An electronics manufacturer fits out its own assembly lines and wants a six-axis collaborative robot arm to load testers, drive screws and pack boards beside its people. It runs the arms itself, two shifts a day, and its own technicians repair them. A failed joint must be exchanged at the line, from a small stock of spares. Cables must not hang where a person or a fixture can catch them.

The halls are dusty, with occasional splashes, and reach 40 °C. The control cabinet exists: it supplies 48 V DC through a slow 16 A fuse, talks over CAN, and cuts the 48 V at an emergency stop. No axis may let its load fall then. The pedestals and grippers exist too.

| Need | Target or limit |
|---|---|
| Volume | 1,000 arms a year |
| Works cost, without cabinet | €6,000 at most |
| Payload | 5 kg, its centre up to 50 mm from the centre of the tool face |
| Reach, shoulder to last axis | 886.5 mm |
| Travel of each axis | at least ±150° |
| Speed of each axis | at least 130°/s |
| Mass of the arm | 27 kg at most |
| Mean power | 200 W |
| Protection | IP54 |
| Safety | ISO 10218-1, used without a fence |
| Power lost | full load held in any pose |
| Tool face | ISO 9409-1-50-4-M6 |
| Gripper supply | M8 eight-pole plug; 12 or 24 V, 0.7 A; four digital lines, two analogue inputs |
| Pedestal | four M8 on Ø148, two Ø6 dowels between them on the same circle |
| Exchange of a joint | 90 minutes with hand tools |

---

**What the shoulder must carry**

The worst pose is the arm stretched out level. The links are 408 and 376 mm, then a 102.5 mm wrist step and, square to it, 94 mm to the tool face. The wrist can turn that corner outward, so the face's centre lies 784 + √(102.5² + 94²) = 923 mm from the shoulder. With the load's 50 mm the lever is 973 mm, and 5 kg gives 5 × 9.81 × 0.973 = 48 N m. I estimate the arm's own weight at 70 N m more. The shoulder therefore needs about 118 N m, the elbow about 50 and the first wrist axis about 11.5.

**Two joint sizes, three of each**

Six tailored joints would be lightest, but they mean six housings, six gears and six spares. A single size fails on weight. The large gear unit weighs 1.46 kg and the small one 0.43, so large gears in the wrist alone add 1.03 × 9.81 × (0.784 + 0.784 + 0.887) = 25 N m at the shoulder. That makes 143 N m against a rating of 133.

So J1 to J3 share one module and J4 to J6 a smaller one. J3 is stronger than it needs to be, which I accept for the shared spare. Each housing is a T: output at one end of the barrel, electronics under a cap at the other, and a side port for the neighbouring link. At 3,000 castings a year of each size, die casting in A380 serves the cost aim better than milling from solid. It asks for at least 1° of draft on the cores and 0.4 mm of stock on the machined seats.

**Drive and gear**

A planetary gear of this ratio needs several stages, and its backlash shows at the end of a 900 mm arm. A strain wave unit does it in one stage, leaves the centre hollow and brings its own crossed roller bearing.

- **Large:** 121:1, rated 133 N m, peak 207. The motor's 1.5 N m × 121 = 181.5 N m, so 133 needs 73% efficiency, to be confirmed from the gear maker's curve at full speed. 150°/s is 3,025 rpm at the motor, which is rated at 3,100.
- **Small:** 101:1, rated 13.5 N m, peak 34. The motor gives 0.35 × 101 = 35 N m before losses. 180°/s is 3,030 rpm.

J5 carries about 7 N m of payload and J6 2.5, both within 13.5. J1 lifts nothing, but its roller bearing takes about 120 N m of tilt, which has to be confirmed against the bearing's rating.

**Holding the load when the 48 V goes**

A friction brake on the motor shaft has to be pulled open against its whole clamping force. I use a pin that drops between the four points of a steel star. The star sits between two bronze plates under a spring force, 365 N in the large joints, that never has to be released, and the solenoid lifts only the pin against a light spring, with 1.2 N. The star slips at 2 × 0.2 × 365 × 0.0141 = 2.06 N m, or 249 N m at the joint, which spares pin and gear at a stop from speed. If friction falls to 0.12, 149 N m remain against 118.

The price is a short drop: up to a quarter turn of each motor, 0.74° at the shoulder. At the stretched load that is 13 mm from the shoulder, 7 from the elbow and 3 from the wrist, 23 mm in all, and more if the stars slip. That can catch a hand under the load, and the brief lets no axis fall. Before release, pin and star must give way to a spring-applied friction brake on each motor shaft, still to be sized, which grips at any angle but costs money, holding power and mass. It must hold well over 118 N m at the shoulder yet slip by 249, and the star's place gives it only 11 mm along the shaft, so the modules may have to grow.

Six solenoids at 12 V and 0.8 A would take 58 W of the 200. Once up, they are held at 0.25 A, about 1 W each. A motor turning at full speed gives back 40 V, so each board's 12 V supply stops below 41.6 V and the pins still drop.

**Wires inside, twisting along a tube**

Outside cables would be simpler to replace, but they snag. Here 48 V and CAN run from board to board through a fixed-to-output tube inside each hollow motor shaft. A grommet holds the wires at one end and a tie on the board at the other, so ±175° spreads along the tube: about 1,300°/m in the large joints and 1,750 in the small. The PTFE wires are chosen to bear 1,645 and 2,022.

**A seam that a technician can open**

Each driven seam is 6.5 mm wide. Hexagon screws stand in the port, and the next flange passes over their heads through keyholes, twists 9° or 10° and is clocked by one radial screw. A spanner then reaches the heads through the seam. The fourteen M4 of a large seam hold 14 × 5.1 kN × 0.12 × 0.05 m = 428 N m, 1.7 times what the brake lets through. Each washer bridges a slot, which leaves about 25 mm² under 5.1 kN, or 200 MPa. That is too near the yield of 6061 for repeated tightening, so the large output flanges are C45 steel. A rubber band and a spring ring close the seam.

**Tubes, elbow and ends**

The upper arm is an extruded 6063 tube, Ø88 × 5, bonded on two turned flanges and backed by six M4 at each end. At 250 N m its bored ends, Ø88 over Ø79, see 250,000 / 23,450 = 11 MPa, and roughly three times that beside the screw holes. Moulded collars cover the screws. The forearm is a Ø75 × 4 tube, bonded, keyed and locked by snap rings.

The elbow turns the forearm through a right angle and carries the wires round the bend. A pressure die can't draw a core from that curve, so it is gravity die cast in A356 on a sand core, with 5 mm walls. Base and tool end are turned and milled from 6061, which needs no casting tool at 1,000 a year. Caps are moulded in PC-ABS.

**Sensing and heat**

Two absolute encoders per joint, one on the motor and one on the output, watch each other. Contact is sensed from motor current; six torque sensors would sense it better but work against the cost aim. In the large joints an extruded aluminium bridge leads the power stage's heat to the rear plate, at an estimated 3.5 K/W.

**Building and repairing**

Each module is assembled and run in on the bench. The arm then goes up from the base: feed the wires through, pass the heads, twist, clock, tighten, plug in, close the cap. Repair reverses this. J2 and J3 also have ordinary screws under the collars. The bonded tubes don't come apart, so each is replaced with its flanges.

**Check against the brief**

The model still has pin and star; it doesn't yet have the friction brakes, any longer modules they need, or the second channels.

- **Payload:** to be reckoned again with the friction brakes' mass. Without it the torque suffices, 118 of 133 N m at J2 and 11.5 of 13.5 at J4. The roller bearings' tilt ratings are to be confirmed, J1's first.
- **Reach:** met, 408 + 376 + 102.5 = 886.5 mm.
- **Travel:** met. Each joint can turn ±175°, but beyond about ±165° the elbow would fold the wrist into the upper arm. J3's drive must therefore stop at ±160°, still above the 150 asked for; the model doesn't set this limit yet. Software must also bar other poses where the links or the pedestal meet. Wire life is to be tested.
- **Speed:** met, 150 and 180°/s.
- **Two shifts a day:** not shown. The life of gears and bearings has to be worked out from the lines' duty cycle before release.
- **Mass:** met with pin and star, 24 kg. Friction brakes and longer modules may add 3 kg at most.
- **Mean power:** to be tested. The fuse caps sustained power at 16 × 48 = 768 W, so not all axes can work at full power for long.
- **40 °C halls:** to be tested, the large power stages first.
- **IP54:** to be tested. The tool socket relies on its plug or cap. The base cover, tool ring and arm flanges have no gaskets or sealant in the model, and the cap screws no sealing washers; these must be added first.
- **ISO 10218-1:** not met without second channels, and still to be tested. There are no hard stops and no torque sensors, so travel and contact limits rest on electronics and software. One fault there must not free the arm: before release, each drive needs a second, independent channel that watches angle, speed and current and can cut the torque and close the brake, at some cost in money and board space. Its circuit and its place on the boards are still to be worked out.
- **Power lost:** not met with pin and star, and still to be tested. At a friction of 0.12 the shoulder holds 149 N m against 118, but only after a drop of up to 23 mm at the load, plus any slip.
- **Tool face and pedestal:** met in their drawn sizes. The tool face has four M6 and a Ø6 dowel hole on Ø50, a Ø31.5 recess and a Ø63 spigot; the foot takes four M8 and two Ø6 dowels on Ø148. The standard's fits, H7 for recess and dowel hole and h8 for the spigot, must still be specified.
- **Gripper supply:** met, 0.8 A with all six signals.
- **Joint exchange:** to be tested.
- **Works cost:** not costed. Two shared module sizes, die-cast housings and sensing by current serve it; the friction brakes and second channels add to it.

design.py (build123d, millimetres) builds the pieces and their assembly, and ends with product, the parts list, where each made piece names the folder of its shop programs. Its other words: bodies: what moves as one, the first standing still; joins: how the copies of a body hold; joints: a tree, each at 0 in the pose drawn; stops: copies that meet at the end of a range; couples: gears, screws, belts and cables; springs: their two ends; order: each copy with the way it comes from, and how far; show: about six seconds of the product at work; stands: false if it is held, hung or bolted down; mounted: what a wall, door or bench holds; yearly: how many are made in a year; spec: the ratings, loads, sizes and flows of such a product; drives: what moves each axis; tools: tool points with their payload; harnesses: wires and cables with their ends, holds and runs, cut to length; tolerances: datums, sizes and fits that matter, by piece. Part 1 of 3:

FILE: design.py
"""Six-axis collaborative arm, 5 kg payload, 886.5 mm reach.

Three large and three small T-shaped joint modules, two tubes, a cast elbow, a base and a tool end.
A module's own frame: z along the barrel from the output toward the cap, x along the side port.
A port's own frame: z out of its face, x toward its locating screw.
"""
import math
from functools import cache

from build123d import *


# ---- Axes
SHOULDER_HEIGHT = 122
UPPER_ARM_OUT, FOREARM_BACK = 140.5, 121.5
UPPER_ARM, FOREARM = 408, 376
WRIST_STEP, TOOL_STEP = 102.5, 94
TRAVEL = 175  # each way from the upright arm
SHOULDER_LEAN, ELBOW_BEND, WRIST_PITCH, WRIST_TILT, TOOL_TURN = 45, -99, -36, 27, 34

# ---- Threads: pitch and clearance hole. Socket cap screws are 12.9. All screws but the earth's and the plastic caps' go in with thread locker.
PITCH = {2: 0.4, 2.5: 0.45, 3: 0.5, 4: 0.7, 6: 1}
CLEAR = {2: 2.4, 2.5: 2.9, 3: 3.4, 4: 4.5, 8: 9}
CAP_HEAD = {2: (3.8, 1.5), 3: (5.5, 2.5), 4: (7, 3)}  # ISO 4762: head, key
HEX_HEAD = {3: (5.5, 2), 4: (7, 2.8)}  # ISO 4017: across flats, height
WASHER = {3: (6, 0.5), 4: (8, 0.8)}  # ISO 10673 small series: outside, thickness
SUNK_HEAD = 2.24  # ISO 10642: head over thread
PILOT_PLAY, COUPLING_PLAY, BOND_PLAY, BEARING_GRIP, CLOSE_PLAY, PLATE_GRIP = 0.04, 0.1, 0.2, 0.01, 0.02, 0.03  # on the diameter
# At their drawn sizes the fits keep the solid cam within 0.008 of the gear's axis: cam, front bearing and both plates are pressed, and only gear and rear bearing have this play
CENTRE_PLAY = 0.01
FLAT_PLAY = 0.2  # across the cam's flats, so that its round seat alone centres it
LEAD_IN = 0.4
EDGE_BREAK = 0.4  # on cut edges that a hand meets
DIE_STOCK, DIE_DRAFT, RIB_DRAFT = 0.4, 1, 2

# ---- Keyhole coupling
SEAM, RECESS, PLATE_T, LAND = 6.5, 5, 6, 1
FLANGE_H = RECESS + SEAM
COUPLING_FROM, COUPLING_TO = 30, 150  # the screws stand on two arcs, clear of the barrel
LOCATING_Z, LOCATING_NOTCH, NOTCH_DEPTH = 2.5, 3.1, 4.2
LOCATING_LENGTH, LOCATING_THREAD, HEAD_FLAT_W, HEAD_FLAT_DEPTH = 6, 5.5, 9, 5.6
BAND_T, BAND_W, BAND_LIP = 1.1, 6.3, 0.2
RING_T, RING_W, RING_EDGE, RING_GAP, RING_PRELOAD = 0.5, 5.8, 0.2, 1, 40  # gap and preload in degrees

# ---- Inside a module; heights count from the top of the rear plate
CLUTCH_Z, CLUTCH_PLAY, SHIM_T, FRICTION_T, STAR_T = 1, 0.3, 1, 1, 2
CLUTCH_WAVES, CLUTCH_SPRING_H, CLUTCH_SQUEEZE, NEST_GAP = 3, 2, 0.9, 0.04
CLUTCH_SPRING_Z = CLUTCH_Z + SHIM_T
STAR_Z = CLUTCH_SPRING_Z + CLUTCH_SPRING_H + FRICTION_T
CLUTCH_CLIP_Z, CLIP_PLAY = STAR_Z + STAR_T + FRICTION_T, 0.1
STAR_POINTS = 4
PRELOAD_WAVES, PRELOAD_H, PRELOAD_SQUEEZE = 4, 1, 0.6
HUB_H, DISC_T, MOTOR_RING_H, READER_H, READER_GAP = 4, 1.5, 2.5, 2.5, 0.8
READER_HOLES = [(2.5, -5.5), (2.5, 5.5)]
READER_IN, READER_OUT, READER_T = 4, 6, 1
PILLAR_H, PILLAR_D, PILLAR_DRAFT, SPIDER_T = 16.5, 6.5, 1.5, 3
DOWEL_D, DOWEL_L, DOWEL_DEPTH, DOWEL_HOLE, DOWEL_INSET, DOWEL_ANGLES = 2, 6, 3.5, 2.03, 5, (90, 330)
DOWEL_SLOT_L = 2.6
BOARD_T, POST_AF = 1.6, 5.5
TUBE_POWER_ANGLE, TUBE_CAN_ANGLE, PORT_POWER_Y, PORT_CAN_Y, MOTOR_PLUG_X = 60, 120, -4, 6.5, 16.4
TIE_AHEAD, TIE_HOLE, TIE_SPANS = 11.5, 2.2, {"J1": 8, "J2": 6, "J3": 8, "J4": 6}
PILLAR_ANGLES, SET_SCREW_ANGLE = (90, 210, 330), 145
BRAKE_ANGLE, LEAD_ANGLE, MOTOR_READER_ANGLE, OUTPUT_READER_ANGLE, BRAKE_PLUG_ANGLE = 180, 270, 237, 118, 150
PIN_D, PIN_STEM, PIN_HEAD_D, PIN_HEAD_T, PIN_STUD, PIN_RELIEF, BRAKE_STROKE = 5, 8, 10, 2, 4.5, 1.1, 2.5
PIN_Z = STAR_Z + BRAKE_STROKE - PIN_STEM
GUIDE_D, GUIDE_L, GUIDE_TOP, GUIDE_GRIP, GUIDE_BOSS_D, GUIDE_CORE_D = 8, 8, 4.5, 0.02, 12, 6.4
SOLENOID_D, SOLENOID_H, SOLENOID_THREAD, SOLENOID_PITCH, PLUNGER_D, PLUNGER_PLAY = 14, 10.5, 8, 0.75, 5, 0.5
# The spring gives 0.35 N with the pin down and 0.94 N with it up. Pin and plunger weigh 0.05 N; a coil at 100 C still lifts 0.69 N and holds 1.6 N
SPRING_D, SPRING_WIRE, SPRING_COILS, SPRING_FREE = 6.5, 0.45, 8, 11
SPRING_Z = PIN_Z + PIN_STEM + PIN_HEAD_T
SPRING_FITTED = PILLAR_H - SPRING_Z
FRONT_FLANGE_T, SEAT_LIP, SEAT_LIP_W, SPIGOT_H, GEAR_PILOT, BRIM_GAP = 2, 1.2, 2.5, 2, 1, 0.1
SHAFT_NOSE, SEAL_GAP, NOSE_GAP = 2.8, 0.3, 0.5
SLEEVE_WALL, WEB_W, PLATE_THREAD, PILLAR_THREAD = 3, 5.6, 8, 6
TUBE_FLAT, BUSH_HEAD, BUSH_LENGTH, BUSH_WALL, BUSH_GRIP = 0.3, 1.5, 5, 0.9, 0.1
HUB_COLLAR, HUB_COLLAR_WALL, HUB_LIP, TUBE_GRIP, STEADY_PLAY = 3, 1.3, 1, 0.03, 0.1
GROMMET_L, GROMMET_GRIP, WIRE_GRIP, CAN_PAIR_D, POWER_LANE, CAN_LANE = 4, 0.4, 0.1, 1.7, 1.6, -2.2
THROAT_T, SNAP_PLAY, SHAFT_SNAP_T, SHAFT_SNAP_W, SHAFT_SNAP_DEPTH = 2, 0.05, 1.2, 1.75, 0.4  # snap rings of series SW and SB, without lugs
SINK_L, SINK_FLANGE_T, SINK_NOTCH_W, SINK_EDGE, FILLER_T = 30, 3.5, 13, 0.5, 1
SINK_TOP_R, SINK_WEB_R, SINK_WEB_T, SINK_FOOT_R = 16, 28, 5, 41.5
SINK_HOLES = [(37.3, -10.5), (37.3, 10.5)]
SENSOR_ANGLE, SENSOR_HOLE = 305, 4

# ---- Caps
CAP_WALL, CAP_DRAFT, CAP_GAP, CAP_LIP, CAP_BEAD = 2.2, 1.2, 0.2, 2, 4
CAP_STEP, CAP_POCKET, CAP_POCKET_D, CAP_FLOOR = 1.2, 4, 7, 2
RIM_BEAD_W, RIM_BEAD_H = 4, 0.6  # on the wrist housings
CREASE_BLEND = 0.9
GASKET, GASKET_SQUEEZE = 2, 0.65
FLUTE_PITCH, FLUTE_W, FLUTE_DEPTH, FLUTE_FREE = 6, 2.4, 0.5, 15
FACET_ANGLE, FACET_FROM, FACET_SLOPE = 100, 19, 18  # the last cap clears the forearm by its facets


class JointSize:
    """Places along the barrel that follow from a module's sizes."""

    def __init__(self):
        self.seat = self.port - RECESS
        self.coupling_angles = [side + a for side in (0, 180) for a in range(COUPLING_FROM, COUPLING_TO + 1, self.coupling_step)]
        self.flange_z = -self.front - FLANGE_H
        self.shoulder = self.gear_l - self.front
        self.plate_stop = self.shoulder + FRONT_FLANGE_T
        self.front_bearing_z = self.shoulder - self.bearing_reach
        self.seal_z = self.front_bearing_z - THROAT_T - self.seal_w
        self.stack_z = self.plate_stop + self.bearing_w + 2.5
        self.winding_top = self.stack_z + self.stack + self.end_turn
        self.sleeve_top = self.winding_top + SPIGOT_H + 0.5
        self.deck = self.sleeve_top + self.rear_t
        self.rear_bearing_z = self.deck - SEAT_LIP - PRELOAD_H - self.bearing_w
        self.cam_z = -self.front + GEAR_PILOT + 0.5
        self.shaft_z = self.cam_z - self.clip_collar - SHAFT_NOSE
        self.flange_floor = self.cam_z - self.clip_collar - SEAL_GAP - self.flange_z
        self.hub_h = self.shaft_z - NOSE_GAP - self.flange_z
        self.spider_z = self.deck + PILLAR_H
        self.motor_ring_z = self.spider_z - READER_H - READER_GAP - MOTOR_RING_H
        self.shaft_l = self.motor_ring_z + MOTOR_RING_H - self.shaft_z
        self.spider_top = self.spider_z + SPIDER_T
        self.output_ring_z = self.spider_top + READER_H + READER_GAP
        self.board_z = self.spider_top + self.board_post
        self.tube_z = self.flange_z - HUB_COLLAR + HUB_LIP
        self.tube_l = self.board_z - BUSH_HEAD - self.tube_z
        self.hub_bore = self.tube_d - 0.5
        self.shaft_groove = self.bearing_bore - 2 * SHAFT_SNAP_DEPTH
        self.ring_seat_d = self.tube_d - 1
        self.dowel_r = self.pillar_r - DOWEL_INSET
        self.pad_h = self.top - CAP_POCKET - CAP_FLOOR - self.post_l - self.deck
        self.end_d = self.bearing_bore - 1
        self.winding_d = self.stator_d - 3


class Large(JointSize):
    """J1 to J3."""
    name = "Large"
    nose_d, barrel_d, wall = 116, 118, 3
    front, port, top = 67.5, 66.5, 74
    rim = (28, 39, 63)  # where the cap meets the barrel: far side, middle, port side
    crease, blend = 27, 6
    bead_d, cap_d, lip_d = 122, 115, 114
    post_l, post_r, post_angles = 45, 48, (45, 135, 225, 315)
    plate_d, coupling_r, bolt, coupling_l, keyhole_d = 113, 50, 4, 14, 8.6
    # Fourteen screws at 4 N m give 5.1 kN each; at a friction of 0.12 the bare, dry faces hold 430 N m, 1.7 times what the brake lets through
    coupling_step, coupling_grade, twist = 20, 10.9, 9
    hub_rib_r, mid_rib_r, pocket_floor, window = 23, 39, 27, 26
    gear_size, ratio, gear_d, gear_l, gear_r, gear_screws, gear_screw_l = 25, 121, 110, 34, 51, 12, 35
    spline_d, spline_w, flex_d, pilot_d, race_z, brim_t, cam_l = 85, 11, 63, 68, 6, 3, 13
    flange_r, flange_angles, flange_screw_l = 38.5, [22.5 * k + 11.25 for k in range(16)], 16
    stator_d, stator_bore, stack, end_turn, rotor_bore = 85, 52, 26, 7.5, 32
    bearing, bearing_bore, bearing_d, bearing_w, bearing_ring = 6805, 25, 37, 7, 28.8  # clearance C3
    bearing_reach, bore_groove, bore_snap_t, bore_snap_w = 8, 38, 1.5, 2.3  # the front bearing stands inside the flexspline
    seal_d, seal_w, shaft_bore, flats, clip_groove, clip_t = 35, 5, 19, 22.5, 22.9, 1.2
    journal_d, inner_seal_d, inner_seal_w, clip_collar = 22, 28, 4, 3.3
    web, front_plate_d, rear_d, rear_t, boss_r, boss_angles = 7, 93, 109, 4, 50.5, (36, 120, 240, 324)
    tube_d, tube_bore, hub_d, hub_r, hub_screw, hub_screw_l, hub_t = 18, 15, 42, 17, 3, 6, 3
    star_r, star_root, point_w, brake_r, motor_disc_r, output_disc_r = 22, 17, 6, 25, 19, 16
    pillar_r, spider_r, lead_r, plug_r, socket_r, board_d, board_post = 38, 27, 37, 42, 43.5, 104, 16
    sensor_r, sensor_plug_angle, bus_wire_d = 36, 303, 2.1
    # Dry bronze on steel: the star slips at 2 N m, which is 250 N m at the joint, twice the shoulder's full load
    clutch_d, shim_d, wave_t, wave_turns, wave_force = 32, 35, 0.4, 4, 365
    preload_t, preload = 0.35, 37
    rated, peak, speed, amps = 133, 207, 150, 12


class Small(JointSize):
    """J4 to J6."""
    name = "Small"
    nose_d, barrel_d, wall = 75, 77, 2
    front, port, top = 48, 48, 59
    rim = (22, 27.5, 42)
    crease, blend = 20, 6
    bead_d, cap_d, lip_d = 79, 74, 71.9
    post_l, post_r, post_angles = 40, 30, (60, 180, 300)
    plate_d, coupling_r, bolt, coupling_l, keyhole_d = 72, 31, 3, 12, 6.8
    coupling_step, coupling_grade, twist = 30, 8.8, 10
    hub_rib_r, mid_rib_r, pocket_floor, window = 11.5, 24.5, 25, 17
    gear_size, ratio, gear_d, gear_l, gear_r, gear_screws, gear_screw_l = 14, 101, 70, 23.5, 32, 8, 25
    spline_d, spline_w, flex_d, pilot_d, race_z, brim_t, cam_l = 50, 7, 35.5, 38, 4.5, 2.5, 9
    flange_r, flange_angles, flange_screw_l = 22, [a for a in range(0, 360, 30) if a % 90], 14
    stator_d, stator_bore, stack, end_turn, rotor_bore = 50, 31, 14, 4.5, 20
    bearing, bearing_bore, bearing_d, bearing_w, bearing_ring = 6803, 17, 26, 5, 19.9  # clearance C3
    bearing_reach, bore_groove, bore_snap_t, bore_snap_w = 4, 26.8, 1.2, 1.75
    seal_d, seal_w, shaft_bore, flats, clip_groove, clip_t = 25, 4, 12, 14.6, 15.2, 1
    journal_d, inner_seal_d, inner_seal_w, clip_collar = 14, 20, 3, 2.4
    web, front_plate_d, rear_d, rear_t, boss_r, boss_angles = 6, 56, 70, 3, 31.5, (45, 135, 225, 315)
    tube_d, tube_bore, hub_d, hub_r, hub_screw, hub_screw_l, hub_t = 11, 8, 26, 9.5, 2, 5, 2.5
    star_r, star_root, point_w, brake_r, motor_disc_r, output_disc_r = 16, 12, 4, 19, 13.5, 10.5
    pillar_r, spider_r, lead_r, plug_r, socket_r, board_d, board_post = 25, 19.5, 22.5, 26.5, 23, 66, 12
    sensor_r, sensor_plug_angle, bus_wire_d = 20, 314, 1.7
    clutch_d, shim_d, wave_t, wave_turns, wave_force = 22, 22, 0.2, 3, 80  # the star slips at 0.3 N m
    preload_t, preload = 0.2, 23
    rated, peak, speed, amps = 13.5, 34, 180, 2.8


LARGE, SMALL = Large(), Small()

# ---- Base
FOOT_D, FOOT_T, NECK_D = 172, 22, 118
FOOT_EDGE, FOOT_EDGE_ANGLE = 1, 162  # the rim's chamfer runs out before the block
BASE_H = SHOULDER_HEIGHT - LARGE.front - SEAM
BLOCK_W, BLOCK_H, BLOCK_FACE, BLOCK_BLEND = 40, 39, 83, 10
BLOCK_EDGE_ANGLE = 25  # the block's top edges are broken so far round the blends
FOOT_BOLT_R, FOOT_BOLT_ANGLES, FOOT_DOWEL_ANGLES, FOOT_DOWEL = 74, (45, 135, 225, 315), (90, 270), 6  # four M8 bolts
FOOT_BORE_D, FOOT_BORE_DEPTH = 15, 9
BASE_ROOM_D, BASE_ROOM_H, BASE_THROAT_D = 80, 33, 40
COVER_D, COVER_T, COVER_SINK, COVER_R, COVER_THREAD = 104, 3, 3.5, 46, 6.5
INLET_Z, INLET_THREAD, INLET_PITCH, INLET_IN, INLET_RING_D = 21, 20, 1.5, 12, 35
EARTH_AT = (0, 30)

# ---- Upper arm, elbow and forearm
UPPER_D, UPPER_WALL, FORE_D, FORE_WALL, ARM_SPIGOT = 88, 5, 75, 4, 28  # walls and spigots
UPPER_SEAT_D, FORE_SEAT_D = 79, 68  # bored in the tubes' ends
ARM_RIM, ARM_STEP, ARM_SCREW_L, ARM_SCREW_GRIP = 6, 4, 20, 12
ARM_SPIGOT_WALL, FORE_SPIGOT_WALL, FORE_LEAD_IN = 6.5, 5.5, 0.9
TUBE_SCREW_L, TUBE_SCREW_Z, TUBE_SCREW_SEAT, TUBE_SCREW_ANGLES = 10, 9, 43.5, range(0, 360, 60)  # z from the tube's end
ARM_PIN_ANGLES, FORE_PIN_ANGLES = (90,), (90, 270)
LOCK_Z, LOCK_T, LOCK_W, LOCK_GROOVE_D, LOCK_POCKET_D, LOCK_PLAY = 10, 1.5, 2.3, 69.2, 63, 0.1  # snap ring SB 68
KEY_PIN_D, KEY_PIN_L, KEY_PIN_Z, KEY_PIN_OUT, KEYWAY_W, KEYWAY_DEPTH, KEYWAY_L, KEYWAY_R = 4, 6, 3.5, 1.6, 4.05, 2.2, 6, 1.3
COLLAR_L, COLLAR_WALL, COLLAR_PLAY = 25, 2, 0.4
COLLAR_BARB, COLLAR_BARBS, COLLAR_BARB_ANGLE = 0.5, 3, 15
UPPER_TUBE_L = UPPER_ARM - 2 * (LARGE.port + ARM_RIM + ARM_STEP)
ELBOW_REACH, ELBOW_CUFF, ELBOW_WALL = 68, 6, 5
ELBOW_RISE = FOREARM_BACK - LARGE.front - SEAM
ELBOW_MOUTHS, ELBOW_FLANGES = (84, 48), (18, 16)  # large and small end
FORE_TUBE_L = FOREARM - ELBOW_REACH - SMALL.port - 2 * SEAM

# ---- Tool end; its face is ISO 9409-1-50-4-M6
TOOL_RING_H, TOOL_RING_BORE, TOOL_PILOT = 11.5, 45, 1.5
TOOL_POCKET_W, TOOL_POCKET_DEPTH = 6, 0.3  # for the locating screw's head
TOOL_BODY_H = TOOL_STEP - SMALL.front - SEAM - TOOL_RING_H
TOOL_SPIGOT_D, TOOL_SPIGOT_H, TOOL_RECESS_D, TOOL_RECESS_H, TOOL_BOLT_R, TOOL_DOWEL, TOOL_THREAD = 63, 6, 31.5, 6, 25, 6, 8
TOOL_ROOM_D, TOOL_FLOOR = 54, 12.5
TOOL_SCREW_R, TOOL_SCREW_ANGLES, TOOL_SCREW_THREAD, TOOL_BOARD_THREAD = 31.5, range(15, 360, 30), 6.5, 4.5
TOOL_SOCKET_Z, TOOL_SOCKET_FACE, TOOL_SOCKET_IN, TOOL_SOCKET_SEAT = 21.5, 37, 9, 11
TOOL_BOARD_D, TOOL_BOARD_LIFT, TOOL_BOARD_R, TOOL_BOARD_ANGLES = 51, 3, 20.5, (0, 115, 245)
TOOL_POWER_ANGLE, TOOL_CAN_ANGLE = 58, 302

UP = (Align.CENTER, Align.CENTER, Align.MIN)
DOWN = (Align.CENTER, Align.CENTER, Align.MAX)


# ---- Features that many pieces share
def slope(degrees):
    return math.tan(math.radians(degrees))


def polar(r, angle):
    return r * math.cos(math.radians(angle)), r * math.sin(math.radians(angle))


def circle_of(r, angles, z=0, down=False):
    """Places on a bolt circle, x outward; down turns them over."""
    return [Rot(0, 0, a) * Pos(r, 0, z) * Rot(180 * down, 0, 0) for a in angles]


def radial(r, angle, z):
    """A place on a round face, with z pointing outward."""
    return Rot(0, 0, angle) * Pos(r, 0, z) * Rot(0, 90, 0)


def evenly(count):
    return [(k + 0.5) * 360 / count for k in range(count)]


def chamfered(points):
    """An outline of (r, z) corners; a third number breaks that corner."""
    out = []
    for k, corner in enumerate(points):
        if len(corner) == 2:
            out.append(corner)
            continue
        r, z, size = corner
        for other in (points[k - 1], points[(k + 1) % len(points)]):
            share = size / math.dist((r, z), other[:2])
            out.append((r + (other[0] - r) * share, z + (other[1] - z) * share))
    return out


def half_section(points):
    """The sketch of a turned shape, to revolve about z."""
    with BuildSketch(Plane.XZ) as sketch:
        Polygon(*chamfered(points), align=None)
    return sketch.sketch


def ring_section(bore, outside, z0, z1):
    return half_section([(bore / 2, z0), (outside / 2, z0), (outside / 2, z1), (bore / 2, z1)])


def drilled(d, depth):
    Cylinder(d / 2, depth, align=DOWN, mode=Mode.SUBTRACT)


def tapped(d, depth):
    """A blind thread, with its core hole two pitches deeper."""
    drilled(d, depth)
    drilled(d - PITCH[d], depth + 2 * PITCH[d])


def broken_mouth(d):
    Cone(0, d / 2 + EDGE_BREAK, d / 2 + EDGE_BREAK, align=DOWN, mode=Mode.SUBTRACT)


def countersunk(d, depth):
    drilled(CLEAR[d], depth)
    Cone(0, SUNK_HEAD * d / 2, SUNK_HEAD * d / 2, align=DOWN, mode=Mode.SUBTRACT)


def counterbore_d(d):
    return CAP_HEAD[d][0] + 0.5


def port_thread(s):
    return s.coupling_l - PLATE_T + 1.6 * PITCH[s.bolt]


@cache
def port_cuts(s):
    """What is machined out of a port: the flange's recess, the screws' threads and the locating notch."""
    r = s.plate_d / 2
    with BuildPart() as cuts:
        revolve(half_section([(0, -RECESS), (r, -RECESS), (r, -LEAD_IN), (r + LEAD_IN, 0), (0, 0)]), Axis.Z)
        with Locations(circle_of(s.coupling_r, s.coupling_angles, -RECESS)):
            Cylinder(s.bolt / 2, port_thread(s), align=DOWN)
            Cylinder((s.bolt - PITCH[s.bolt]) / 2, port_thread(s) + 2 * PITCH[s.bolt], align=DOWN)
        with Locations((r + 1, 0, 0)):
            Box(5, LOCATING_NOTCH, NOTCH_DEPTH, align=DOWN)
        with Locations((s.nose_d / 2 + 1.5, 0, 0)):
            Box(3, HEAD_FLAT_W, HEAD_FLAT_DEPTH, align=DOWN)
    return cuts.part


def keyholes(s):
    """Openings for the screw heads, each with a slot to its screw's place."""
    with BuildSketch() as sketch:
        for angle in s.coupling_angles:
            seat, mouth = Vector(polar(s.coupling_r, angle)), Vector(polar(s.coupling_r, angle + s.twist))
            with Locations((seat + mouth) / 2):
                SlotCenterToCenter((mouth - seat).length, CLEAR[s.bolt], rotation=angle + s.twist / 2 + 90)
            with Locations(mouth):
                Circle(s.keyhole_d / 2)
    return sketch.sketch


def locating_thread(s):
    with Locations(radial(s.plate_d / 2, 0, RECESS - LOCATING_Z)):
        tapped(3, LOCATING_THREAD)


# ---- Housings and caps
def behind_rim(s, lift=0):
    """Everything on the cap's side of the curved rim."""
    r = s.barrel_d / 2
    far, middle, near = (z + lift for z in s.rim)
    with BuildLine() as line:
        ThreePointArc((-r, far), (0, middle), (r, near))
    arc = line.edge()
    with BuildPart() as space:
        with BuildSketch(Plane.XZ):
            with Locations(arc.arc_center):
                Circle(arc.radius)
            Rectangle(2 * r + 16, 2 * s.top + 80, mode=Mode.INTERSECT)
        extrude(amount=r + 8, both=True)
    return space.part


def rim_bead(s):
    """Swells the barrel to meet the cap's bead."""
    with BuildPart() as bead:
        Cylinder(s.barrel_d / 2 + RIM_BEAD_H, s.top, rotation=(0, 0, 180), align=UP)
        add(behind_rim(s, -RIM_BEAD_W), mode=Mode.INTERSECT)
        chamfer(bead.edges().filter_by(GeomType.BSPLINE), 2 * RIM_BEAD_H)
    return bead.part


@cache
def housing_skin(s):
    """Barrel and port with their blend, stepped down to the nose along an arched crease."""
    r, tip = s.barrel_d / 2, -s.front - LAND - DIE_STOCK
    with BuildPart() as step:
        with BuildSketch(Plane.YZ):
            with BuildLine():
                arch = ThreePointArc((-r - 1, s.crease - s.front), (0, 2.5 - s.front), (r + 1, s.crease - s.front))
                Polyline(arch @ 1, (r + 1, tip - 1), (-r - 1, tip - 1), arch @ 0)
            make_face()
        extrude(amount=r + 1, both=True)
        Cylinder(s.nose_d / 2, 4 * s.front, rotation=(0, 0, 180), mode=Mode.SUBTRACT)
    with BuildPart() as skin:
        with Locations((0, 0, tip)):
            Cylinder(r, s.top - tip, rotation=(0, 0, 180), align=UP)
        with Locations(Rot(0, 90, 0)):
            Cylinder(s.nose_d / 2, s.port + DIE_STOCK, align=UP)
        fillet(skin.edges().filter_by(GeomType.BSPLINE), s.blend)
        add(step.part, mode=Mode.SUBTRACT)
        crease = [e for e in skin.edges().filter_by(GeomType.BSPLINE) if e.bounding_box().max.Z < s.crease - s.front]
        fillet(max(crease, key=lambda e: e.length), CREASE_BLEND)
        if s is SMALL:
            add(rim_bead(s))
        add(behind_rim(s), mode=Mode.SUBTRACT)
    return skin.part


@cache
def gear_room(s):
    """The cored bores for gear and stator, drawn toward the output."""
    gear, stator, lean = s.gear_d / 2 - DIE_STOCK, s.stator_d / 2 - DIE_STOCK, slope(DIE_DRAFT)
    mouth, step, end = -s.front - LAND - DIE_STOCK, s.shoulder - DIE_STOCK, s.sleeve_top + DIE_STOCK
    with BuildPart() as room:
        revolve(half_section([(0, mouth), (gear, mouth), (gear - lean * (step - mouth), step, 1), (stator, step),
                              (stator - lean * (end - step), end), (0, end)]), Axis.Z)
    return room.part


def rim_rebate(s):
    """Takes the cap's lip."""
    with BuildPart() as rebate:
        Cylinder(s.lip_d / 2 + CAP_GAP, s.top, align=UP)
        add(behind_rim(s, -CAP_LIP - 0.5), mode=Mode.INTERSECT)
    return rebate.part


@cache
def wiring_room(s):
    """The room round and behind the stator sleeve, with four webs for the rear plate's screws."""
    floor, end, lean = s.shoulder + s.web, s.sleeve_top + DIE_STOCK, slope(DIE_DRAFT)
    sleeve, inside = s.stator_d / 2 + SLEEVE_WALL, s.barrel_d / 2 - s.wall
    with BuildPart() as web:
        with BuildSketch(Plane.YZ.offset(sleeve - 3)):
            with Locations((0, floor - 1)):
                Trapezoid(WEB_W + 2 * lean * (end + 1 - floor), end + 1 - floor, 90 - DIE_DRAFT, align=(Align.CENTER, Align.MIN))
        extrude(amount=inside + 5 - sleeve)
    with BuildPart() as room:
        revolve(half_section([(0, end), (sleeve, end), (sleeve + lean * (end - floor), floor, 0.8),
                              (inside - lean * (s.rim[2] - floor), floor, 0.8), (inside, s.rim[2]), (0, s.rim[2])]), Axis.Z)
        with Locations(circle_of(0, s.boss_angles)):
            add(web.part, mode=Mode.SUBTRACT)
        if s is LARGE:
            add(rim_rebate(s))
    return room.part


def housing_port(s):
    return Plane((s.port, 0, 0), x_dir=(0, 0, 1), z_dir=(1, 0, 0)).location


@cache
def port_room(s):
    """The cored port, in the port's frame: pockets between two ring ribs and the spokes, and the wire window."""
    top, floor, rib = DIE_STOCK - RECESS, s.pocket_floor - s.port, 0.9
    spread, edge = slope(RIB_DRAFT) * (top - floor), s.plate_d / 2 - 2
    with BuildPart() as spoke:
        with BuildSketch(Plane.YZ.offset(s.hub_rib_r)):
            Polygon((-rib - spread, floor), (rib + spread, floor), (rib, top), (-rib, top), align=None)
        extrude(amount=edge + 1 - s.hub_rib_r)
    with BuildPart() as room:
        revolve(half_section([(0, floor), (edge - spread, floor), (edge, top), (0, top)]), Axis.Z)
        for r in (s.hub_rib_r, s.mid_rib_r):
            revolve(half_section([(r - rib - spread, floor), (r + rib + spread, floor), (r + rib, top), (r - rib, top)]), Axis.Z, mode=Mode.SUBTRACT)
        with Locations(circle_of(0, [*s.coupling_angles, 180])):
            add(spoke.part, mode=Mode.SUBTRACT)
        with BuildSketch(Plane.XY.offset(top)):
            with Locations(circle_of(s.coupling_r + 3, s.coupling_angles)):
                SlotCenterToCenter(6, s.bolt + 2.8)
        extrude(amount=floor - top, taper=-DIE_DRAFT, mode=Mode.SUBTRACT)
        with Locations((0, 0, -s.port)):
            Cylinder(s.barrel_d / 2, 2 * s.plate_d, rotation=(0, 90, 0), mode=Mode.SUBTRACT)
        with BuildSketch(Plane.XY.offset(top)):
            with Locations((-s.window / 2, 0)):
                SlotOverall(s.mid_rib_r - 2 + s.window / 2, s.window - 5, align=(Align.MIN, Align.CENTER))
        extrude(amount=s.barrel_d / 2 - s.wall - 3 - s.seat, taper=RIB_DRAFT)
        with Locations((0, 0, top)):
            Cone(s.plate_d / 2 - 2 * DIE_STOCK, s.plate_d / 2 - DIE_STOCK, RECESS, align=UP)
    return room.part


@cache
def housing_casting(s):
    with BuildPart() as casting:
        add(housing_skin(s))
        add([gear_room(s), wiring_room(s)], mode=Mode.SUBTRACT)
        add(housing_port(s) * port_room(s), mode=Mode.SUBTRACT)
    return casting.part


def housing_seats(s):
    """Gear, front plate and stator, in line from the nose."""
    tip, gear, plate = -s.front - LAND, (s.gear_d + CENTRE_PLAY) / 2, s.front_plate_d / 2 + 0.2
    return [(gear + LEAD_IN, tip), (gear, tip + LEAD_IN), (gear, s.shoulder), (plate, s.shoulder), (plate, s.plate_stop), (s.stator_d / 2, s.plate_stop)]


def housing(s):
    tip, stator = -s.front - LAND, s.stator_d / 2
    with BuildPart() as part:
        add(housing_casting(s))
        # Nose face and the land for the seam band
        revolve(half_section([(0, tip - 1), (s.nose_d / 2 + 1, tip - 1), (s.nose_d / 2 + 1, -s.front), (s.plate_d / 2, -s.front),
                              (s.plate_d / 2, tip), (0, tip)]), Axis.Z, mode=Mode.SUBTRACT)
        revolve(half_section([(0, tip), *housing_seats(s), (stator, s.sleeve_top, LEAD_IN), (s.rear_d / 2 + 0.3, s.sleeve_top), (s.rear_d / 2 + 0.3, s.deck), (0, s.deck)]),
                Axis.Z, mode=Mode.SUBTRACT)
        with Locations(circle_of(s.gear_r, evenly(s.gear_screws), s.shoulder, down=True)):
            drilled(s.bolt, s.web + 1)
        with Locations(circle_of(s.boss_r, s.boss_angles, s.sleeve_top)):
            tapped(3, PLATE_THREAD)
        with Locations(housing_port(s)):
            Cylinder(s.nose_d / 2 + 1, 1, align=UP, mode=Mode.SUBTRACT)
        add(housing_port(s) * port_cuts(s), mode=Mode.SUBTRACT)
    return part.part


def cap_dome(s, inset):
    """The cap's drafted drum with its stepped crown; the wrist caps slope off to both sides."""
    low, r = s.rim[0] - CAP_LIP - 1, s.cap_d / 2 - inset
    high = s.top - CAP_STEP - inset * 0.8
    with BuildPart() as dome:
        with Locations((0, 0, low)):
            Cone(r, r - slope(CAP_DRAFT) * (high - low), high - low, align=UP)
        if s is SMALL:
            with Locations([place * Rot(0, FACET_SLOPE, 0) for place in circle_of(FACET_FROM, (FACET_ANGLE, -FACET_ANGLE), s.top - inset)]):
                facets = Box(s.cap_d, s.cap_d, 20, align=UP, mode=Mode.SUBTRACT)
        wall = dome.faces().filter_by(GeomType.CONE)[0]
        fillet([e for e in wall.edges() if e.bounding_box().min.Z > s.rim[2]], 1 if inset else 2.5)
        if s is SMALL or not inset:
            with Locations((0, 0, high)):
                Cone(r - 3.6, r - 4.4, s.top - inset - high, align=UP)
        if s is SMALL:
            add(facets, mode=Mode.SUBTRACT)
    return dome.part


@cache
def cap_room(s):
    """The cap's hollow, less the bosses that rest on the posts."""
    with BuildPart() as room:
        add(cap_dome(s, CAP_WALL))
        with BuildSketch(Plane.XY.offset(s.top - CAP_POCKET - CAP_FLOOR)):
            with Locations(circle_of(s.post_r, s.post_angles)):
                Circle(CAP_POCKET_D / 2 + 1.4)
                if s is SMALL:
                    Rectangle(8, CAP_POCKET_D + 2.8, align=(Align.MIN, Align.CENTER))
        extrude(amount=CAP_POCKET + CAP_FLOOR, taper=-3, mode=Mode.SUBTRACT)
    return room.part


@cache
def cap_outside(s):
    """The cap as a solid: crown, bead along the rim, the lip that enters the housing, and the screw pockets."""
    with BuildPart() as bead:
        with Locations((0, 0, s.rim[0] - 1)):
            Cone(s.bead_d / 2, s.bead_d / 2 - slope(CAP_DRAFT) * (s.top - s.rim[0]), s.top - s.rim[0], align=UP)
        add(behind_rim(s, CAP_GAP), mode=Mode.INTERSECT)
        add(behind_rim(s, CAP_BEAD), mode=Mode.SUBTRACT)
        fillet(bead.faces().filter_by(GeomType.CYLINDER).sort_by(Axis.Z)[-1].edges(), 1.8)
    with BuildPart() as lip:
        Cylinder(s.lip_d / 2, s.top, align=UP)
        add(behind_rim(s, -CAP_LIP), mode=Mode.INTERSECT)
        add(behind_rim(s, 1), mode=Mode.SUBTRACT)
    with BuildPart() as solid:
        add(cap_dome(s, 0))
        add(behind_rim(s, 1), mode=Mode.INTERSECT)
        add([bead.part, lip.part])
        with BuildSketch(Plane.XY.offset(s.top - CAP_POCKET)):
            with Locations(circle_of(s.post_r, s.post_angles)):
                Circle(CAP_POCKET_D / 2 - 0.2)
                if s is SMALL:
                    Rectangle(8, CAP_POCKET_D - 0.4, align=(Align.MIN, Align.CENTER))
        extrude(amount=CAP_POCKET + 1, taper=-3, mode=Mode.SUBTRACT)
        if s is LARGE:  # flutes across the crown, either side of a plain band
            with BuildSketch(Plane.XZ):
                with Locations([(side * x, s.top) for side in (-1, 1) for x in range(FLUTE_FREE, s.post_r, FLUTE_PITCH)]):
                    Trapezoid(FLUTE_W + 2 * FLUTE_DEPTH, 2 * FLUTE_DEPTH, 45, rotation=180)
            extrude(amount=s.cap_d / 2, both=True, mode=Mode.SUBTRACT)
        with Locations(circle_of(s.post_r, s.post_angles, s.top - CAP_POCKET)):
            drilled(CLEAR[3], CAP_FLOOR)
    return solid.part


@cache
def make_cap_gasket(s):
    """Square sponge cord in a groove round the cap's lip; the housing's rim squeezes it by a third."""
    with BuildPart() as part:
        revolve(ring_section(s.lip_d, s.lip_d + 2 * GASKET, 0, s.top), Axis.Z)
        add(behind_rim(s, -GASKET_SQUEEZE), mode=Mode.INTERSECT)
        add(behind_rim(s, GASKET - GASKET_SQUEEZE), mode=Mode.SUBTRACT)
    return part.part


def cap(s):
    with BuildPart() as part:
        add(cap_outside(s))
        add([cap_room(s), make_cap_gasket(s)], mode=Mode.SUBTRACT)
    return part.part


def seam_band(s):
    """Rubber band whose two greased lips bear on the lands of flange and nose and keep dust out of the seam."""
    r, edge = s.plate_d / 2, BAND_W / 2
    lip = [(r + BAND_T, edge), (r - BAND_LIP, edge), (r - BAND_LIP, edge - 0.6), (r, edge - 0.9)]
    with BuildPart() as part:
        revolve(half_section(lip + [(x, -z) for x, z in lip[::-1]]), Axis.Z)
    return part.part


def seam_ring(s):
    """Bright spring ring that presses the band on, its edges polished round."""
    with BuildPart() as part:
        with BuildSketch(Plane.XZ):
            with Locations(((s.nose_d - RING_T) / 2, 0)):
                RectangleRounded(RING_T, RING_W, RING_EDGE)
        revolve(axis=Axis.Z, revolution_arc=360 - RING_GAP)
    return part.part


# ---- Base
def base_inside():
    """From the underside up."""
    return [(COVER_D / 2 + 0.3, 0), (COVER_D / 2 + 0.3, COVER_SINK), (BASE_ROOM_D / 2, COVER_SINK, LEAD_IN), (BASE_ROOM_D / 2, BASE_ROOM_H),
            (BASE_THROAT_D / 2, BASE_ROOM_H, 1), (BASE_THROAT_D / 2, BASE_H)]


def base_block_outline(stock=0):
    """The neck with the connector's block."""
    with BuildSketch() as sketch:
        Circle(NECK_D / 2 + stock)
        Rectangle(FOOT_D / 2 + 10, BLOCK_W + 2 * stock, align=(Align.MAX, Align.CENTER))
        fillet(sketch.vertices().filter_by_position(Axis.X, -NECK_D / 2 - stock, 0), BLOCK_BLEND)
    return sketch.sketch


def base_block_edge(side):
    """Runs just outside a top edge of the block, from before its face into the blend."""
    middle, y = BLOCK_W / 2 + BLOCK_BLEND, side * (BLOCK_W / 2 + EDGE_BREAK)
    blend_x = -math.sqrt((NECK_D / 2 + BLOCK_BLEND) ** 2 - middle ** 2)
    with BuildLine(Plane.XY.offset(BLOCK_H)) as line:
        flank = Line((-FOOT_D / 2, y), (blend_x, y))
        JernArc(flank @ 1, flank % 1, BLOCK_BLEND - EDGE_BREAK, side * BLOCK_EDGE_ANGLE)
    return line.wire()


def base_face_outline(stock=0):
    """The block on the foot, seen from the connector."""
    with BuildSketch() as sketch:
        with Locations((0, -stock)):
            Rectangle(BLOCK_W + 2 * stock, BLOCK_H + 2 * stock, align=(Align.CENTER, Align.MIN))
            Rectangle(BLOCK_W + 2 * BLOCK_BLEND, FOOT_T + 2 * stock, align=(Align.CENTER, Align.MIN))
    return sketch.sketch


def base_face_cut():
    """What is milled off for the connector's face and its broken edges."""
    with BuildPart() as cut:
        with Locations((EDGE_BREAK - BLOCK_FACE, 0, 0)):
            Box(20, FOOT_D, BASE_H, align=(Align.MAX, Align.CENTER, Align.MIN))
        extrude(Plane((EDGE_BREAK - BLOCK_FACE, 0, 0), x_dir=(0, -1, 0), z_dir=(-1, 0, 0)) * base_face_outline(), EDGE_BREAK, taper=45, mode=Mode.SUBTRACT)
    return cut.part


def make_base():
    with BuildPart() as part:
        extrude(base_block_outline(), BLOCK_H)
        Cylinder(FOOT_D / 2, FOOT_T, align=UP)
        Cylinder(NECK_D / 2, BASE_H, align=UP)
        chamfer(part.edges().group_by(Axis.Z)[-1], EDGE_BREAK)
        revolve(half_section([(FOOT_D / 2 - EDGE_BREAK, 0), (FOOT_D / 2 + EDGE_BREAK, 0), (FOOT_D / 2 + EDGE_BREAK, 2 * EDGE_BREAK)]), Axis.Z, mode=Mode.SUBTRACT)
        add(base_face_cut(), mode=Mode.SUBTRACT)
        for path in map(base_block_edge, (-1, 1)):
            with BuildSketch(Plane(path @ 0, x_dir=(0, 1, 0), z_dir=(1, 0, 0))):
                RegularPolygon(2 * EDGE_BREAK, 4)
            sweep(path=path, mode=Mode.SUBTRACT)
            with Locations(path @ 1):
                broken_mouth(2 * EDGE_BREAK)
        edge = half_section([(FOOT_D / 2 - FOOT_EDGE, FOOT_T), (FOOT_D / 2 + FOOT_EDGE, FOOT_T - 2 * FOOT_EDGE), (FOOT_D / 2 + FOOT_EDGE, FOOT_T)])
        revolve(Rot(0, 0, -FOOT_EDGE_ANGLE) * edge, Axis.Z, 2 * FOOT_EDGE_ANGLE, mode=Mode.SUBTRACT)
        with Locations(circle_of(FOOT_D / 2 + FOOT_EDGE, (-FOOT_EDGE_ANGLE, FOOT_EDGE_ANGLE), FOOT_T)):
            Cone(0, 2 * FOOT_EDGE, 2 * FOOT_EDGE, align=DOWN, mode=Mode.SUBTRACT)
        revolve(half_section([(0, 0), *base_inside(), (0, BASE_H)]), Axis.Z, mode=Mode.SUBTRACT)
        add(BASE_PORT * port_cuts(LARGE), mode=Mode.SUBTRACT)
        with Locations(circle_of(FOOT_BOLT_R, FOOT_BOLT_ANGLES, FOOT_T)):
            drilled(CLEAR[8], FOOT_T)
            drilled(FOOT_BORE_D, FOOT_BORE_DEPTH)
            broken_mouth(FOOT_BORE_D)
        with Locations(circle_of(FOOT_BOLT_R, FOOT_DOWEL_ANGLES, FOOT_T)):
            drilled(FOOT_DOWEL, FOOT_T)
            broken_mouth(FOOT_DOWEL)
        with Locations(circle_of(COVER_R, evenly(4), COVER_SINK, down=True)):
            tapped(3, COVER_THREAD)
        with Locations(Pos(*EARTH_AT, BASE_H)):
            drilled(4, BASE_H - BASE_ROOM_H)
        with Locations(INLET):
            drilled(INLET_THREAD, INLET_IN + 3)
            drilled(INLET_THREAD - INLET_PITCH, BLOCK_FACE - BASE_ROOM_D / 2 + 3)
    return part.part


def make_base_seam_ring():
    return seam_ring(LARGE)


def make_base_cover():
    with BuildPart() as part:
        Cylinder(COVER_D / 2, COVER_T, align=UP)
        with Locations(circle_of(COVER_R, evenly(4), COVER_T)):
            countersunk(3, COVER_T)
    return part.part


# ---- Upper arm
ARM_FLANGE_H = RECESS + ARM_RIM + ARM_STEP
COLLAR_SEAT_R = LARGE.nose_d / 2 - COLLAR_WALL - COLLAR_PLAY


def arm_flange_outline():
    plate, rim, spigot = (LARGE.plate_d - COUPLING_PLAY) / 2, LARGE.nose_d / 2, (UPPER_SEAT_D - BOND_PLAY) / 2
    foot, groove, end = RECESS + ARM_RIM, COLLAR_SEAT_R - COLLAR_BARB - 0.1, ARM_FLANGE_H + ARM_SPIGOT
    return [(spigot - ARM_SPIGOT_WALL, 0, 1), (plate, 0, LEAD_IN), (plate, RECESS + 0.1), (rim, RECESS + 0.1), (rim, foot), (groove, foot), (groove, foot + 2),
            (COLLAR_SEAT_R, foot + 2), (COLLAR_SEAT_R, ARM_FLANGE_H, 0.8), (spigot, ARM_FLANGE_H), (spigot, end, 1), (spigot - ARM_SPIGOT_WALL, end, 1)]


def key_pin_places(seat, angles, tube_end):
    """The inner ends of the pins that clock a flange in its tube."""
    return [radial(seat / 2 + KEY_PIN_OUT - KEY_PIN_L, angle, tube_end + KEY_PIN_Z) for angle in angles]


def key_pin_holes(seat, angles, tube_end):
    with Locations(key_pin_places(seat, angles, tube_end)):
        Cylinder(KEY_PIN_D / 2, KEY_PIN_L, align=UP, mode=Mode.SUBTRACT)
        Cone(0, KEY_PIN_D / 2, 0.3 * KEY_PIN_D, align=DOWN, mode=Mode.SUBTRACT)


def keyway_outline(seat):
    with BuildSketch() as sketch:
        with Locations((seat / 2 + KEYWAY_DEPTH, 0)):
            RectangleRounded(8, KEYWAY_W, KEYWAY_R, align=(Align.MAX, Align.CENTER))
    return sketch.sketch


def keyways(seat, angles, length):
    """Open to both ends of a tube; the far flange is turned over."""
    for place in circle_of(0, angles) + circle_of(0, [-a for a in angles], length - KEYWAY_L):
        extrude(place * keyway_outline(seat), KEYWAY_L, mode=Mode.SUBTRACT)


def tube_screw_places(*heights):
    return [radial(TUBE_SCREW_SEAT, angle, z) for z in heights for angle in TUBE_SCREW_ANGLES]


def make_arm_flange():  # bonded into the upper tube, clocked by one pin and held by six screws
    with BuildPart() as part:
        revolve(half_section(arm_flange_outline()), Axis.Z)
        with Locations(circle_of(LARGE.coupling_r, LARGE.coupling_angles, ARM_FLANGE_H)):
            drilled(CLEAR[LARGE.bolt], ARM_FLANGE_H)
            drilled(counterbore_d(LARGE.bolt), ARM_FLANGE_H - ARM_SCREW_GRIP)
        with Locations(tube_screw_places(ARM_FLANGE_H + TUBE_SCREW_Z)):
            drilled(LARGE.bolt, TUBE_SCREW_L + 2)
        key_pin_holes(UPPER_SEAT_D, ARM_PIN_ANGLES, ARM_FLANGE_H)
        locating_thread(LARGE)
    return part.part


def collar_flank(inset):
    """Points of the collar's swelling flank, from the port to the tube."""
    wide, narrow = LARGE.nose_d / 2 - inset, UPPER_D / 2 + COLLAR_PLAY + COLLAR_WALL - inset
    return [(wide - 0.1, 5), (wide - 1.5, 11 - inset * 0.4), (wide - 5.5, 16.5 - inset * 0.7), (narrow + 2.5, 21 - inset * 0.6), (narrow, COLLAR_L)]


def make_collar():
    """Covers the flange's screws. Three barbs, ramped both ways, snap into its groove."""
    outer, inner, wide = collar_flank(0), collar_flank(COLLAR_WALL), LARGE.nose_d / 2
    bore, barb = wide - COLLAR_WALL, COLLAR_SEAT_R - COLLAR_BARB
    with BuildPart() as part:
        with BuildSketch(Plane.XZ):
            with BuildLine():
                Polyline(inner[0], (bore, 2.2), (bore, 0), (wide, 0), outer[0])
                for flank in (outer, inner):
                    ThreePointArc(*flank[:3])
                    ThreePointArc(*flank[2:])
                Line(outer[-1], inner[-1])
            make_face()
        revolve(axis=Axis.Z)
        for place in circle_of(0, evenly(COLLAR_BARBS)):
            revolve(place * half_section([(bore, 0), (bore + 1, 1), (bore, 2.2), (barb, 1.3), (barb, 1.1)]), Axis.Z, COLLAR_BARB_ANGLE)
    return part.part


def tube_outline(d, bore, length, seat, lead_in=LEAD_IN):
    """A tube with a bored seat in each end."""
    end = [(bore / 2, ARM_SPIGOT + 1), (seat / 2, ARM_SPIGOT + 0.5), (seat / 2, 0, lead_in)]
    return [*end, (d / 2, 0, EDGE_BREAK), (d / 2, length, EDGE_BREAK), *[(r, length - z, *edge) for r, z, *edge in end[::-1]]]


def make_upper_tube():
    with BuildPart() as part:
        revolve(half_section(tube_outline(UPPER_D, UPPER_D - 2 * UPPER_WALL, UPPER_TUBE_L, UPPER_SEAT_D)), Axis.Z)
        keyways(UPPER_SEAT_D, ARM_PIN_ANGLES, UPPER_TUBE_L)
        with Locations(tube_screw_places(TUBE_SCREW_Z, UPPER_TUBE_L - TUBE_SCREW_Z)):  # spot-faced clearance holes under the collars
            drilled(CLEAR[LARGE.bolt], UPPER_WALL)
            Cylinder(counterbore_d(LARGE.bolt) / 2, 1, align=UP, mode=Mode.SUBTRACT)
    return part.part


# ---- Elbow and forearm
ELBOW_LARGE_PORT = Plane((0, 0, 0), x_dir=(-1, 0, 0), z_dir=(0, 0, -1)).location
ELBOW_SMALL_PORT = Plane((ELBOW_REACH, 0, ELBOW_RISE), x_dir=(0, 0, -1), z_dir=(1, 0, 0)).location


def elbow_bend(inset):
    """Round sections fanned about the inner corner; the back of the bend is a quarter ellipse."""
    pivot = Vector(ELBOW_REACH - ELBOW_CUFF, 0, ELBOW_CUFF)
    across, up = pivot.X, ELBOW_RISE - ELBOW_CUFF
    with BuildPart() as bend:
        for angle in range(0, 91, 30):
            c, s = polar(1, angle)
            throat, back = (1 / math.hypot(c / (across + side * LARGE.nose_d / 2), s / (up + side * SMALL.nose_d / 2)) for side in (-1, 1))
            with BuildSketch(Plane(pivot + Vector(-c, 0, s) * (throat + back) / 2, x_dir=(c, 0, -s), z_dir=(s, 0, c))):
                Circle((back - throat) / 2 - inset)
        loft()
    return bend.part


@cache
def elbow_skin():
    with BuildPart() as skin:
        add(elbow_bend(0))
        for port, s in ((ELBOW_LARGE_PORT, LARGE), (ELBOW_SMALL_PORT, SMALL)):
            with Locations(port):
                Cylinder(s.nose_d / 2, ELBOW_CUFF, rotation=(0, 0, 180 * (s is LARGE)), align=DOWN)
    return skin.part


@cache
def elbow_room():
    with BuildPart() as room:
        add(elbow_bend(ELBOW_WALL))
        split(bisect_by=Plane.XY.offset(ELBOW_FLANGES[0]), keep=Keep.TOP)
        split(bisect_by=Plane.YZ.offset(ELBOW_REACH - ELBOW_FLANGES[1]), keep=Keep.BOTTOM)
        fillet(room.faces().filter_by(GeomType.PLANE).edges(), 2)
        for port, mouth, flange in zip((ELBOW_LARGE_PORT, ELBOW_SMALL_PORT), ELBOW_MOUTHS, ELBOW_FLANGES):
            with Locations(port):
                Cylinder(mouth / 2, flange + 2, align=DOWN)
    return room.part

def make_elbow():
    with BuildPart() as part:
        add(elbow_skin())
        add(elbow_room(), mode=Mode.SUBTRACT)
        add([ELBOW_LARGE_PORT * port_cuts(LARGE), ELBOW_SMALL_PORT * port_cuts(SMALL)], mode=Mode.SUBTRACT)
    return part.part


FORE_FLANGE_BORE, FORE_FLANGE_WEB = 38, 7
# The lock ring is closed into the flange's deep groove while the tube slides on, and springs out into the tube's as that meets the shoulder
LOCK_GROOVE = (LOCK_Z - LOCK_PLAY, LOCK_Z + LOCK_T)
LOCK_POCKET = (FLANGE_H + LOCK_Z, FLANGE_H + LOCK_Z + LOCK_T + LOCK_PLAY)
LOCK_GROOVES = [LOCK_GROOVE, tuple(FORE_TUBE_L - z for z in LOCK_GROOVE[::-1])]


def forearm_flange_outline():
    plate, neck, spigot = (SMALL.plate_d - COUPLING_PLAY) / 2, SMALL.spline_d / 2 - 2, (FORE_SEAT_D - BOND_PLAY) / 2
    bore, end = FORE_FLANGE_BORE / 2, FLANGE_H + ARM_SPIGOT
    return [(bore, 0, 1), (plate, 0, LEAD_IN), (plate, PLATE_T), (neck, PLATE_T), (neck, FLANGE_H - LAND), (plate, FLANGE_H - LAND), (plate, FLANGE_H),
            (spigot, FLANGE_H), (spigot, end, 1), (spigot - FORE_SPIGOT_WALL, end, 1), (spigot - FORE_SPIGOT_WALL, FLANGE_H + FORE_FLANGE_WEB), (bore, FLANGE_H + FORE_FLANGE_WEB, 1)]


def make_forearm_flange():  # bonded into the forearm tube, keyed to it by two pins and locked in it by a snap ring
    with BuildPart() as part:
        revolve(half_section(forearm_flange_outline()), Axis.Z)
        extrude(keyholes(SMALL), PLATE_T, mode=Mode.SUBTRACT)
        revolve(ring_section(LOCK_POCKET_D, FORE_D, *LOCK_POCKET), Axis.Z, mode=Mode.SUBTRACT)
        key_pin_holes(FORE_SEAT_D, FORE_PIN_ANGLES, FLANGE_H)
        locating_thread(SMALL)
    return part.part


def make_forearm_tube():
    with BuildPart() as part:
        revolve(half_section(tube_outline(FORE_D, FORE_D - 2 * FORE_WALL, FORE_TUBE_L, FORE_SEAT_D, FORE_LEAD_IN)), Axis.Z)
        for groove in LOCK_GROOVES:
            revolve(ring_section(LOCK_POCKET_D, LOCK_GROOVE_D, *groove), Axis.Z, mode=Mode.SUBTRACT)
        keyways(FORE_SEAT_D, FORE_PIN_ANGLES, FORE_TUBE_L)
    return part.part


# ---- Tool end
def tool_ring_outline():
    """z = 0 is the port's face."""
    bore, pilot, r = TOOL_RING_BORE / 2, (TOOL_ROOM_D - PILOT_PLAY) / 2, SMALL.nose_d / 2
    return [(bore, -TOOL_RING_H - TOOL_PILOT, LEAD_IN), (pilot, -TOOL_RING_H - TOOL_PILOT, LEAD_IN), (pilot, -TOOL_RING_H), (r, -TOOL_RING_H, LEAD_IN),
            (r, 0, EDGE_BREAK), (SMALL.plate_d / 2, 0, LEAD_IN), (SMALL.plate_d / 2, -RECESS), (bore, -RECESS, LEAD_IN)]


def make_tool_ring():
    with BuildPart() as part:
        revolve(half_section(tool_ring_outline()), Axis.Z)
        add(port_cuts(SMALL), mode=Mode.SUBTRACT)
        with Locations(circle_of(TOOL_SCREW_R, TOOL_SCREW_ANGLES, -RECESS)):
            countersunk(2.5, TOOL_RING_H)
        with BuildSketch(Plane.YZ.offset(SMALL.nose_d / 2 - TOOL_POCKET_DEPTH)):
            SlotCenterToCenter(2 * LOCATING_Z, TOOL_POCKET_W, rotation=90)
        extrude(amount=1, mode=Mode.SUBTRACT)
    return part.part


def tool_body_outline():
    """z = 0 is the tool face."""
    r = SMALL.nose_d / 2
    return [(0, TOOL_RECESS_H), (TOOL_RECESS_D / 2, TOOL_RECESS_H), (TOOL_RECESS_D / 2, 0, 0.8), (TOOL_SPIGOT_D / 2, 0, 0.8), (TOOL_SPIGOT_D / 2, TOOL_SPIGOT_H),
            (r, TOOL_SPIGOT_H, 1.5), (r, TOOL_BODY_H, LEAD_IN), (TOOL_ROOM_D / 2, TOOL_BODY_H, LEAD_IN), (TOOL_ROOM_D / 2, TOOL_FLOOR), (0, TOOL_FLOOR)]


def make_tool_body():
    with BuildPart() as part:
        revolve(half_section(tool_body_outline()), Axis.Z)
        with Locations(circle_of(TOOL_BOLT_R, evenly(4), down=True)):
            tapped(6, TOOL_THREAD)
            broken_mouth(6)
        with Locations(circle_of(TOOL_BOLT_R, [180], down=True)):
            drilled(TOOL_DOWEL, TOOL_THREAD - 1)
            drilled(TOOL_DOWEL - 0.2, TOOL_THREAD)
            broken_mouth(TOOL_DOWEL)
        with Locations(circle_of(TOOL_SCREW_R, TOOL_SCREW_ANGLES, TOOL_BODY_H)):
            tapped(2.5, TOOL_SCREW_THREAD)
        with Locations(circle_of(TOOL_BOARD_R, TOOL_BOARD_ANGLES, TOOL_FLOOR)):
            tapped(2, TOOL_BOARD_THREAD)
        with Locations(radial(TOOL_SOCKET_FACE, 180, TOOL_SOCKET_Z)):
            drilled(8, 12)  # M8 x 0.5
            Cylinder(TOOL_SOCKET_SEAT / 2, 1, align=UP, mode=Mode.SUBTRACT)
    return part.part


# ---- Made pieces inside a module
def output_flange_outline(s):
    plate, neck, pilot, bore = (s.plate_d - COUPLING_PLAY) / 2, s.spline_d / 2, (s.pilot_d - PILOT_PLAY) / 2, s.tube_d / 2 + 2
    end, seal = FLANGE_H + GEAR_PILOT, s.inner_seal_d / 2
    return [(bore, s.hub_t, LEAD_IN), (s.hub_d / 2 + 0.2, s.hub_t), (s.hub_d / 2 + 0.2, 0), (plate, 0, LEAD_IN), (plate, PLATE_T), (neck, PLATE_T),
            (neck, FLANGE_H), (pilot, FLANGE_H), (pilot, end, 0.3), (pilot - 2.5, end), (pilot - 2.5, s.flange_floor),
            (seal, s.flange_floor, LEAD_IN), (seal, s.flange_floor - s.inner_seal_w), (bore, s.flange_floor - s.inner_seal_w)]


def flange_head_room(s):
    return s.bolt + 0.3


def hub_thread(s):
    return s.hub_screw_l - s.hub_t + 1.6 * PITCH[s.hub_screw]


def output_flange(s):
    """Closes the gear's grease room: it carries the inner shaft seal, and it and the gear are bedded on flange sealant."""
    with BuildPart() as part:
        revolve(half_section(output_flange_outline(s)), Axis.Z)
        extrude(keyholes(s), PLATE_T, mode=Mode.SUBTRACT)
        with Locations(circle_of(s.flange_r, s.flange_angles, down=True)):
            drilled(CLEAR[s.bolt], FLANGE_H)
            drilled(counterbore_d(s.bolt), flange_head_room(s))
        with Locations(circle_of(s.hub_r, evenly(6), s.hub_t, down=True)):
            tapped(s.hub_screw, hub_thread(s))
        locating_thread(s)
    return part.part


def tube_hub_outline(s):
    """z = 0 lies in the output flange's face."""
    bore, seat, boss, collar = s.tube_bore / 2, s.hub_bore / 2, s.tube_d / 2 + 2 - PILOT_PLAY / 2, s.tube_d / 2 + HUB_COLLAR_WALL
    return [(bore, -HUB_COLLAR, 0.3), (collar, -HUB_COLLAR, 0.8), (collar, 0), (s.hub_d / 2, 0), (s.hub_d / 2, s.hub_t, 0.3), (boss, s.hub_t),
            (boss, s.hub_h, LEAD_IN), (seat, s.hub_h, 0.3), (seat, HUB_LIP - HUB_COLLAR), (bore, HUB_LIP - HUB_COLLAR)]


def tube_hub(s):
    """Ties the wire tube to the output flange. The tube is pressed home on its lip, which squares it and sets the output encoder's gap."""
    with BuildPart() as part:
        revolve(half_section(tube_hub_outline(s)), Axis.Z)
        with Locations(circle_of(s.hub_r, evenly(6), down=True)):
            countersunk(s.hub_screw, s.hub_t)
    return part.part


def ring_seat_l(s):
    return s.tube_z + s.tube_l - s.output_ring_z


def wire_tube_outline(s):
    bore, seat, shoulder = s.tube_bore / 2, (s.ring_seat_d - CLOSE_PLAY) / 2, s.tube_l - ring_seat_l(s)
    end, held = (s.hub_bore + TUBE_GRIP) / 2, s.flange_z + s.hub_h + 1 - s.tube_z
    return [(bore, 0, 0.2), (end, 0, LEAD_IN), (end, held), (s.tube_d / 2, held + 0.5), (s.tube_d / 2, shoulder, 0.2), (seat, shoulder), (seat, s.tube_l, 0.2), (bore, s.tube_l, 0.2)]


def wire_tube(s):
    """Shields the wires from the motor shaft, and takes the output's angle back to its encoder, whose ring has a shoulder and a flat."""
    with BuildPart() as part:
        revolve(half_section(wire_tube_outline(s)), Axis.Z)
        with Locations((s.ring_seat_d / 2 - TUBE_FLAT, 0, s.tube_l)):
            Box(1, s.tube_d, ring_seat_l(s) - DISC_T, align=(Align.MIN, Align.CENTER, Align.MAX), mode=Mode.SUBTRACT)
    return part.part


def wire_bush_outline(s):
    """z = 0 is the tube's end. The wires slide on its flared mouth as the tube turns."""
    r = (s.tube_bore + BUSH_GRIP) / 2
    return [(r - BUSH_WALL, -BUSH_HEAD, 0.8), (s.ring_seat_d / 2, -BUSH_HEAD, LEAD_IN), (s.ring_seat_d / 2, 0), (r, 0), (r, BUSH_LENGTH, 0.3), (r - BUSH_WALL, BUSH_LENGTH)]


def wire_bush(s):
    with BuildPart() as part:
        revolve(half_section(wire_bush_outline(s)), Axis.Z)
    return part.part


def wire_grommet(s):
    """Grips the bus's wires where they leave the hub: they twist along the tube, and lie still in the port beyond it. z = 0 is the end of the hub's collar."""
    r, head = (s.tube_bore + GROMMET_GRIP) / 2, s.ring_seat_d / 2
    with BuildPart() as part:
        revolve(half_section([(0, -BUSH_HEAD), (head, -BUSH_HEAD, LEAD_IN), (head, 0), (r, 0), (r, GROMMET_L, 0.6), (0, GROMMET_L)]), Axis.Z)
        with BuildSketch():
            with Locations((0, POWER_LANE)):
                SlotCenterToCenter(s.bus_wire_d, s.bus_wire_d - WIRE_GRIP)
            with Locations((0, CAN_LANE)):
                Circle((CAN_PAIR_D - WIRE_GRIP) / 2)
        extrude(amount=GROMMET_L, both=True, mode=Mode.SUBTRACT)
    return part.part
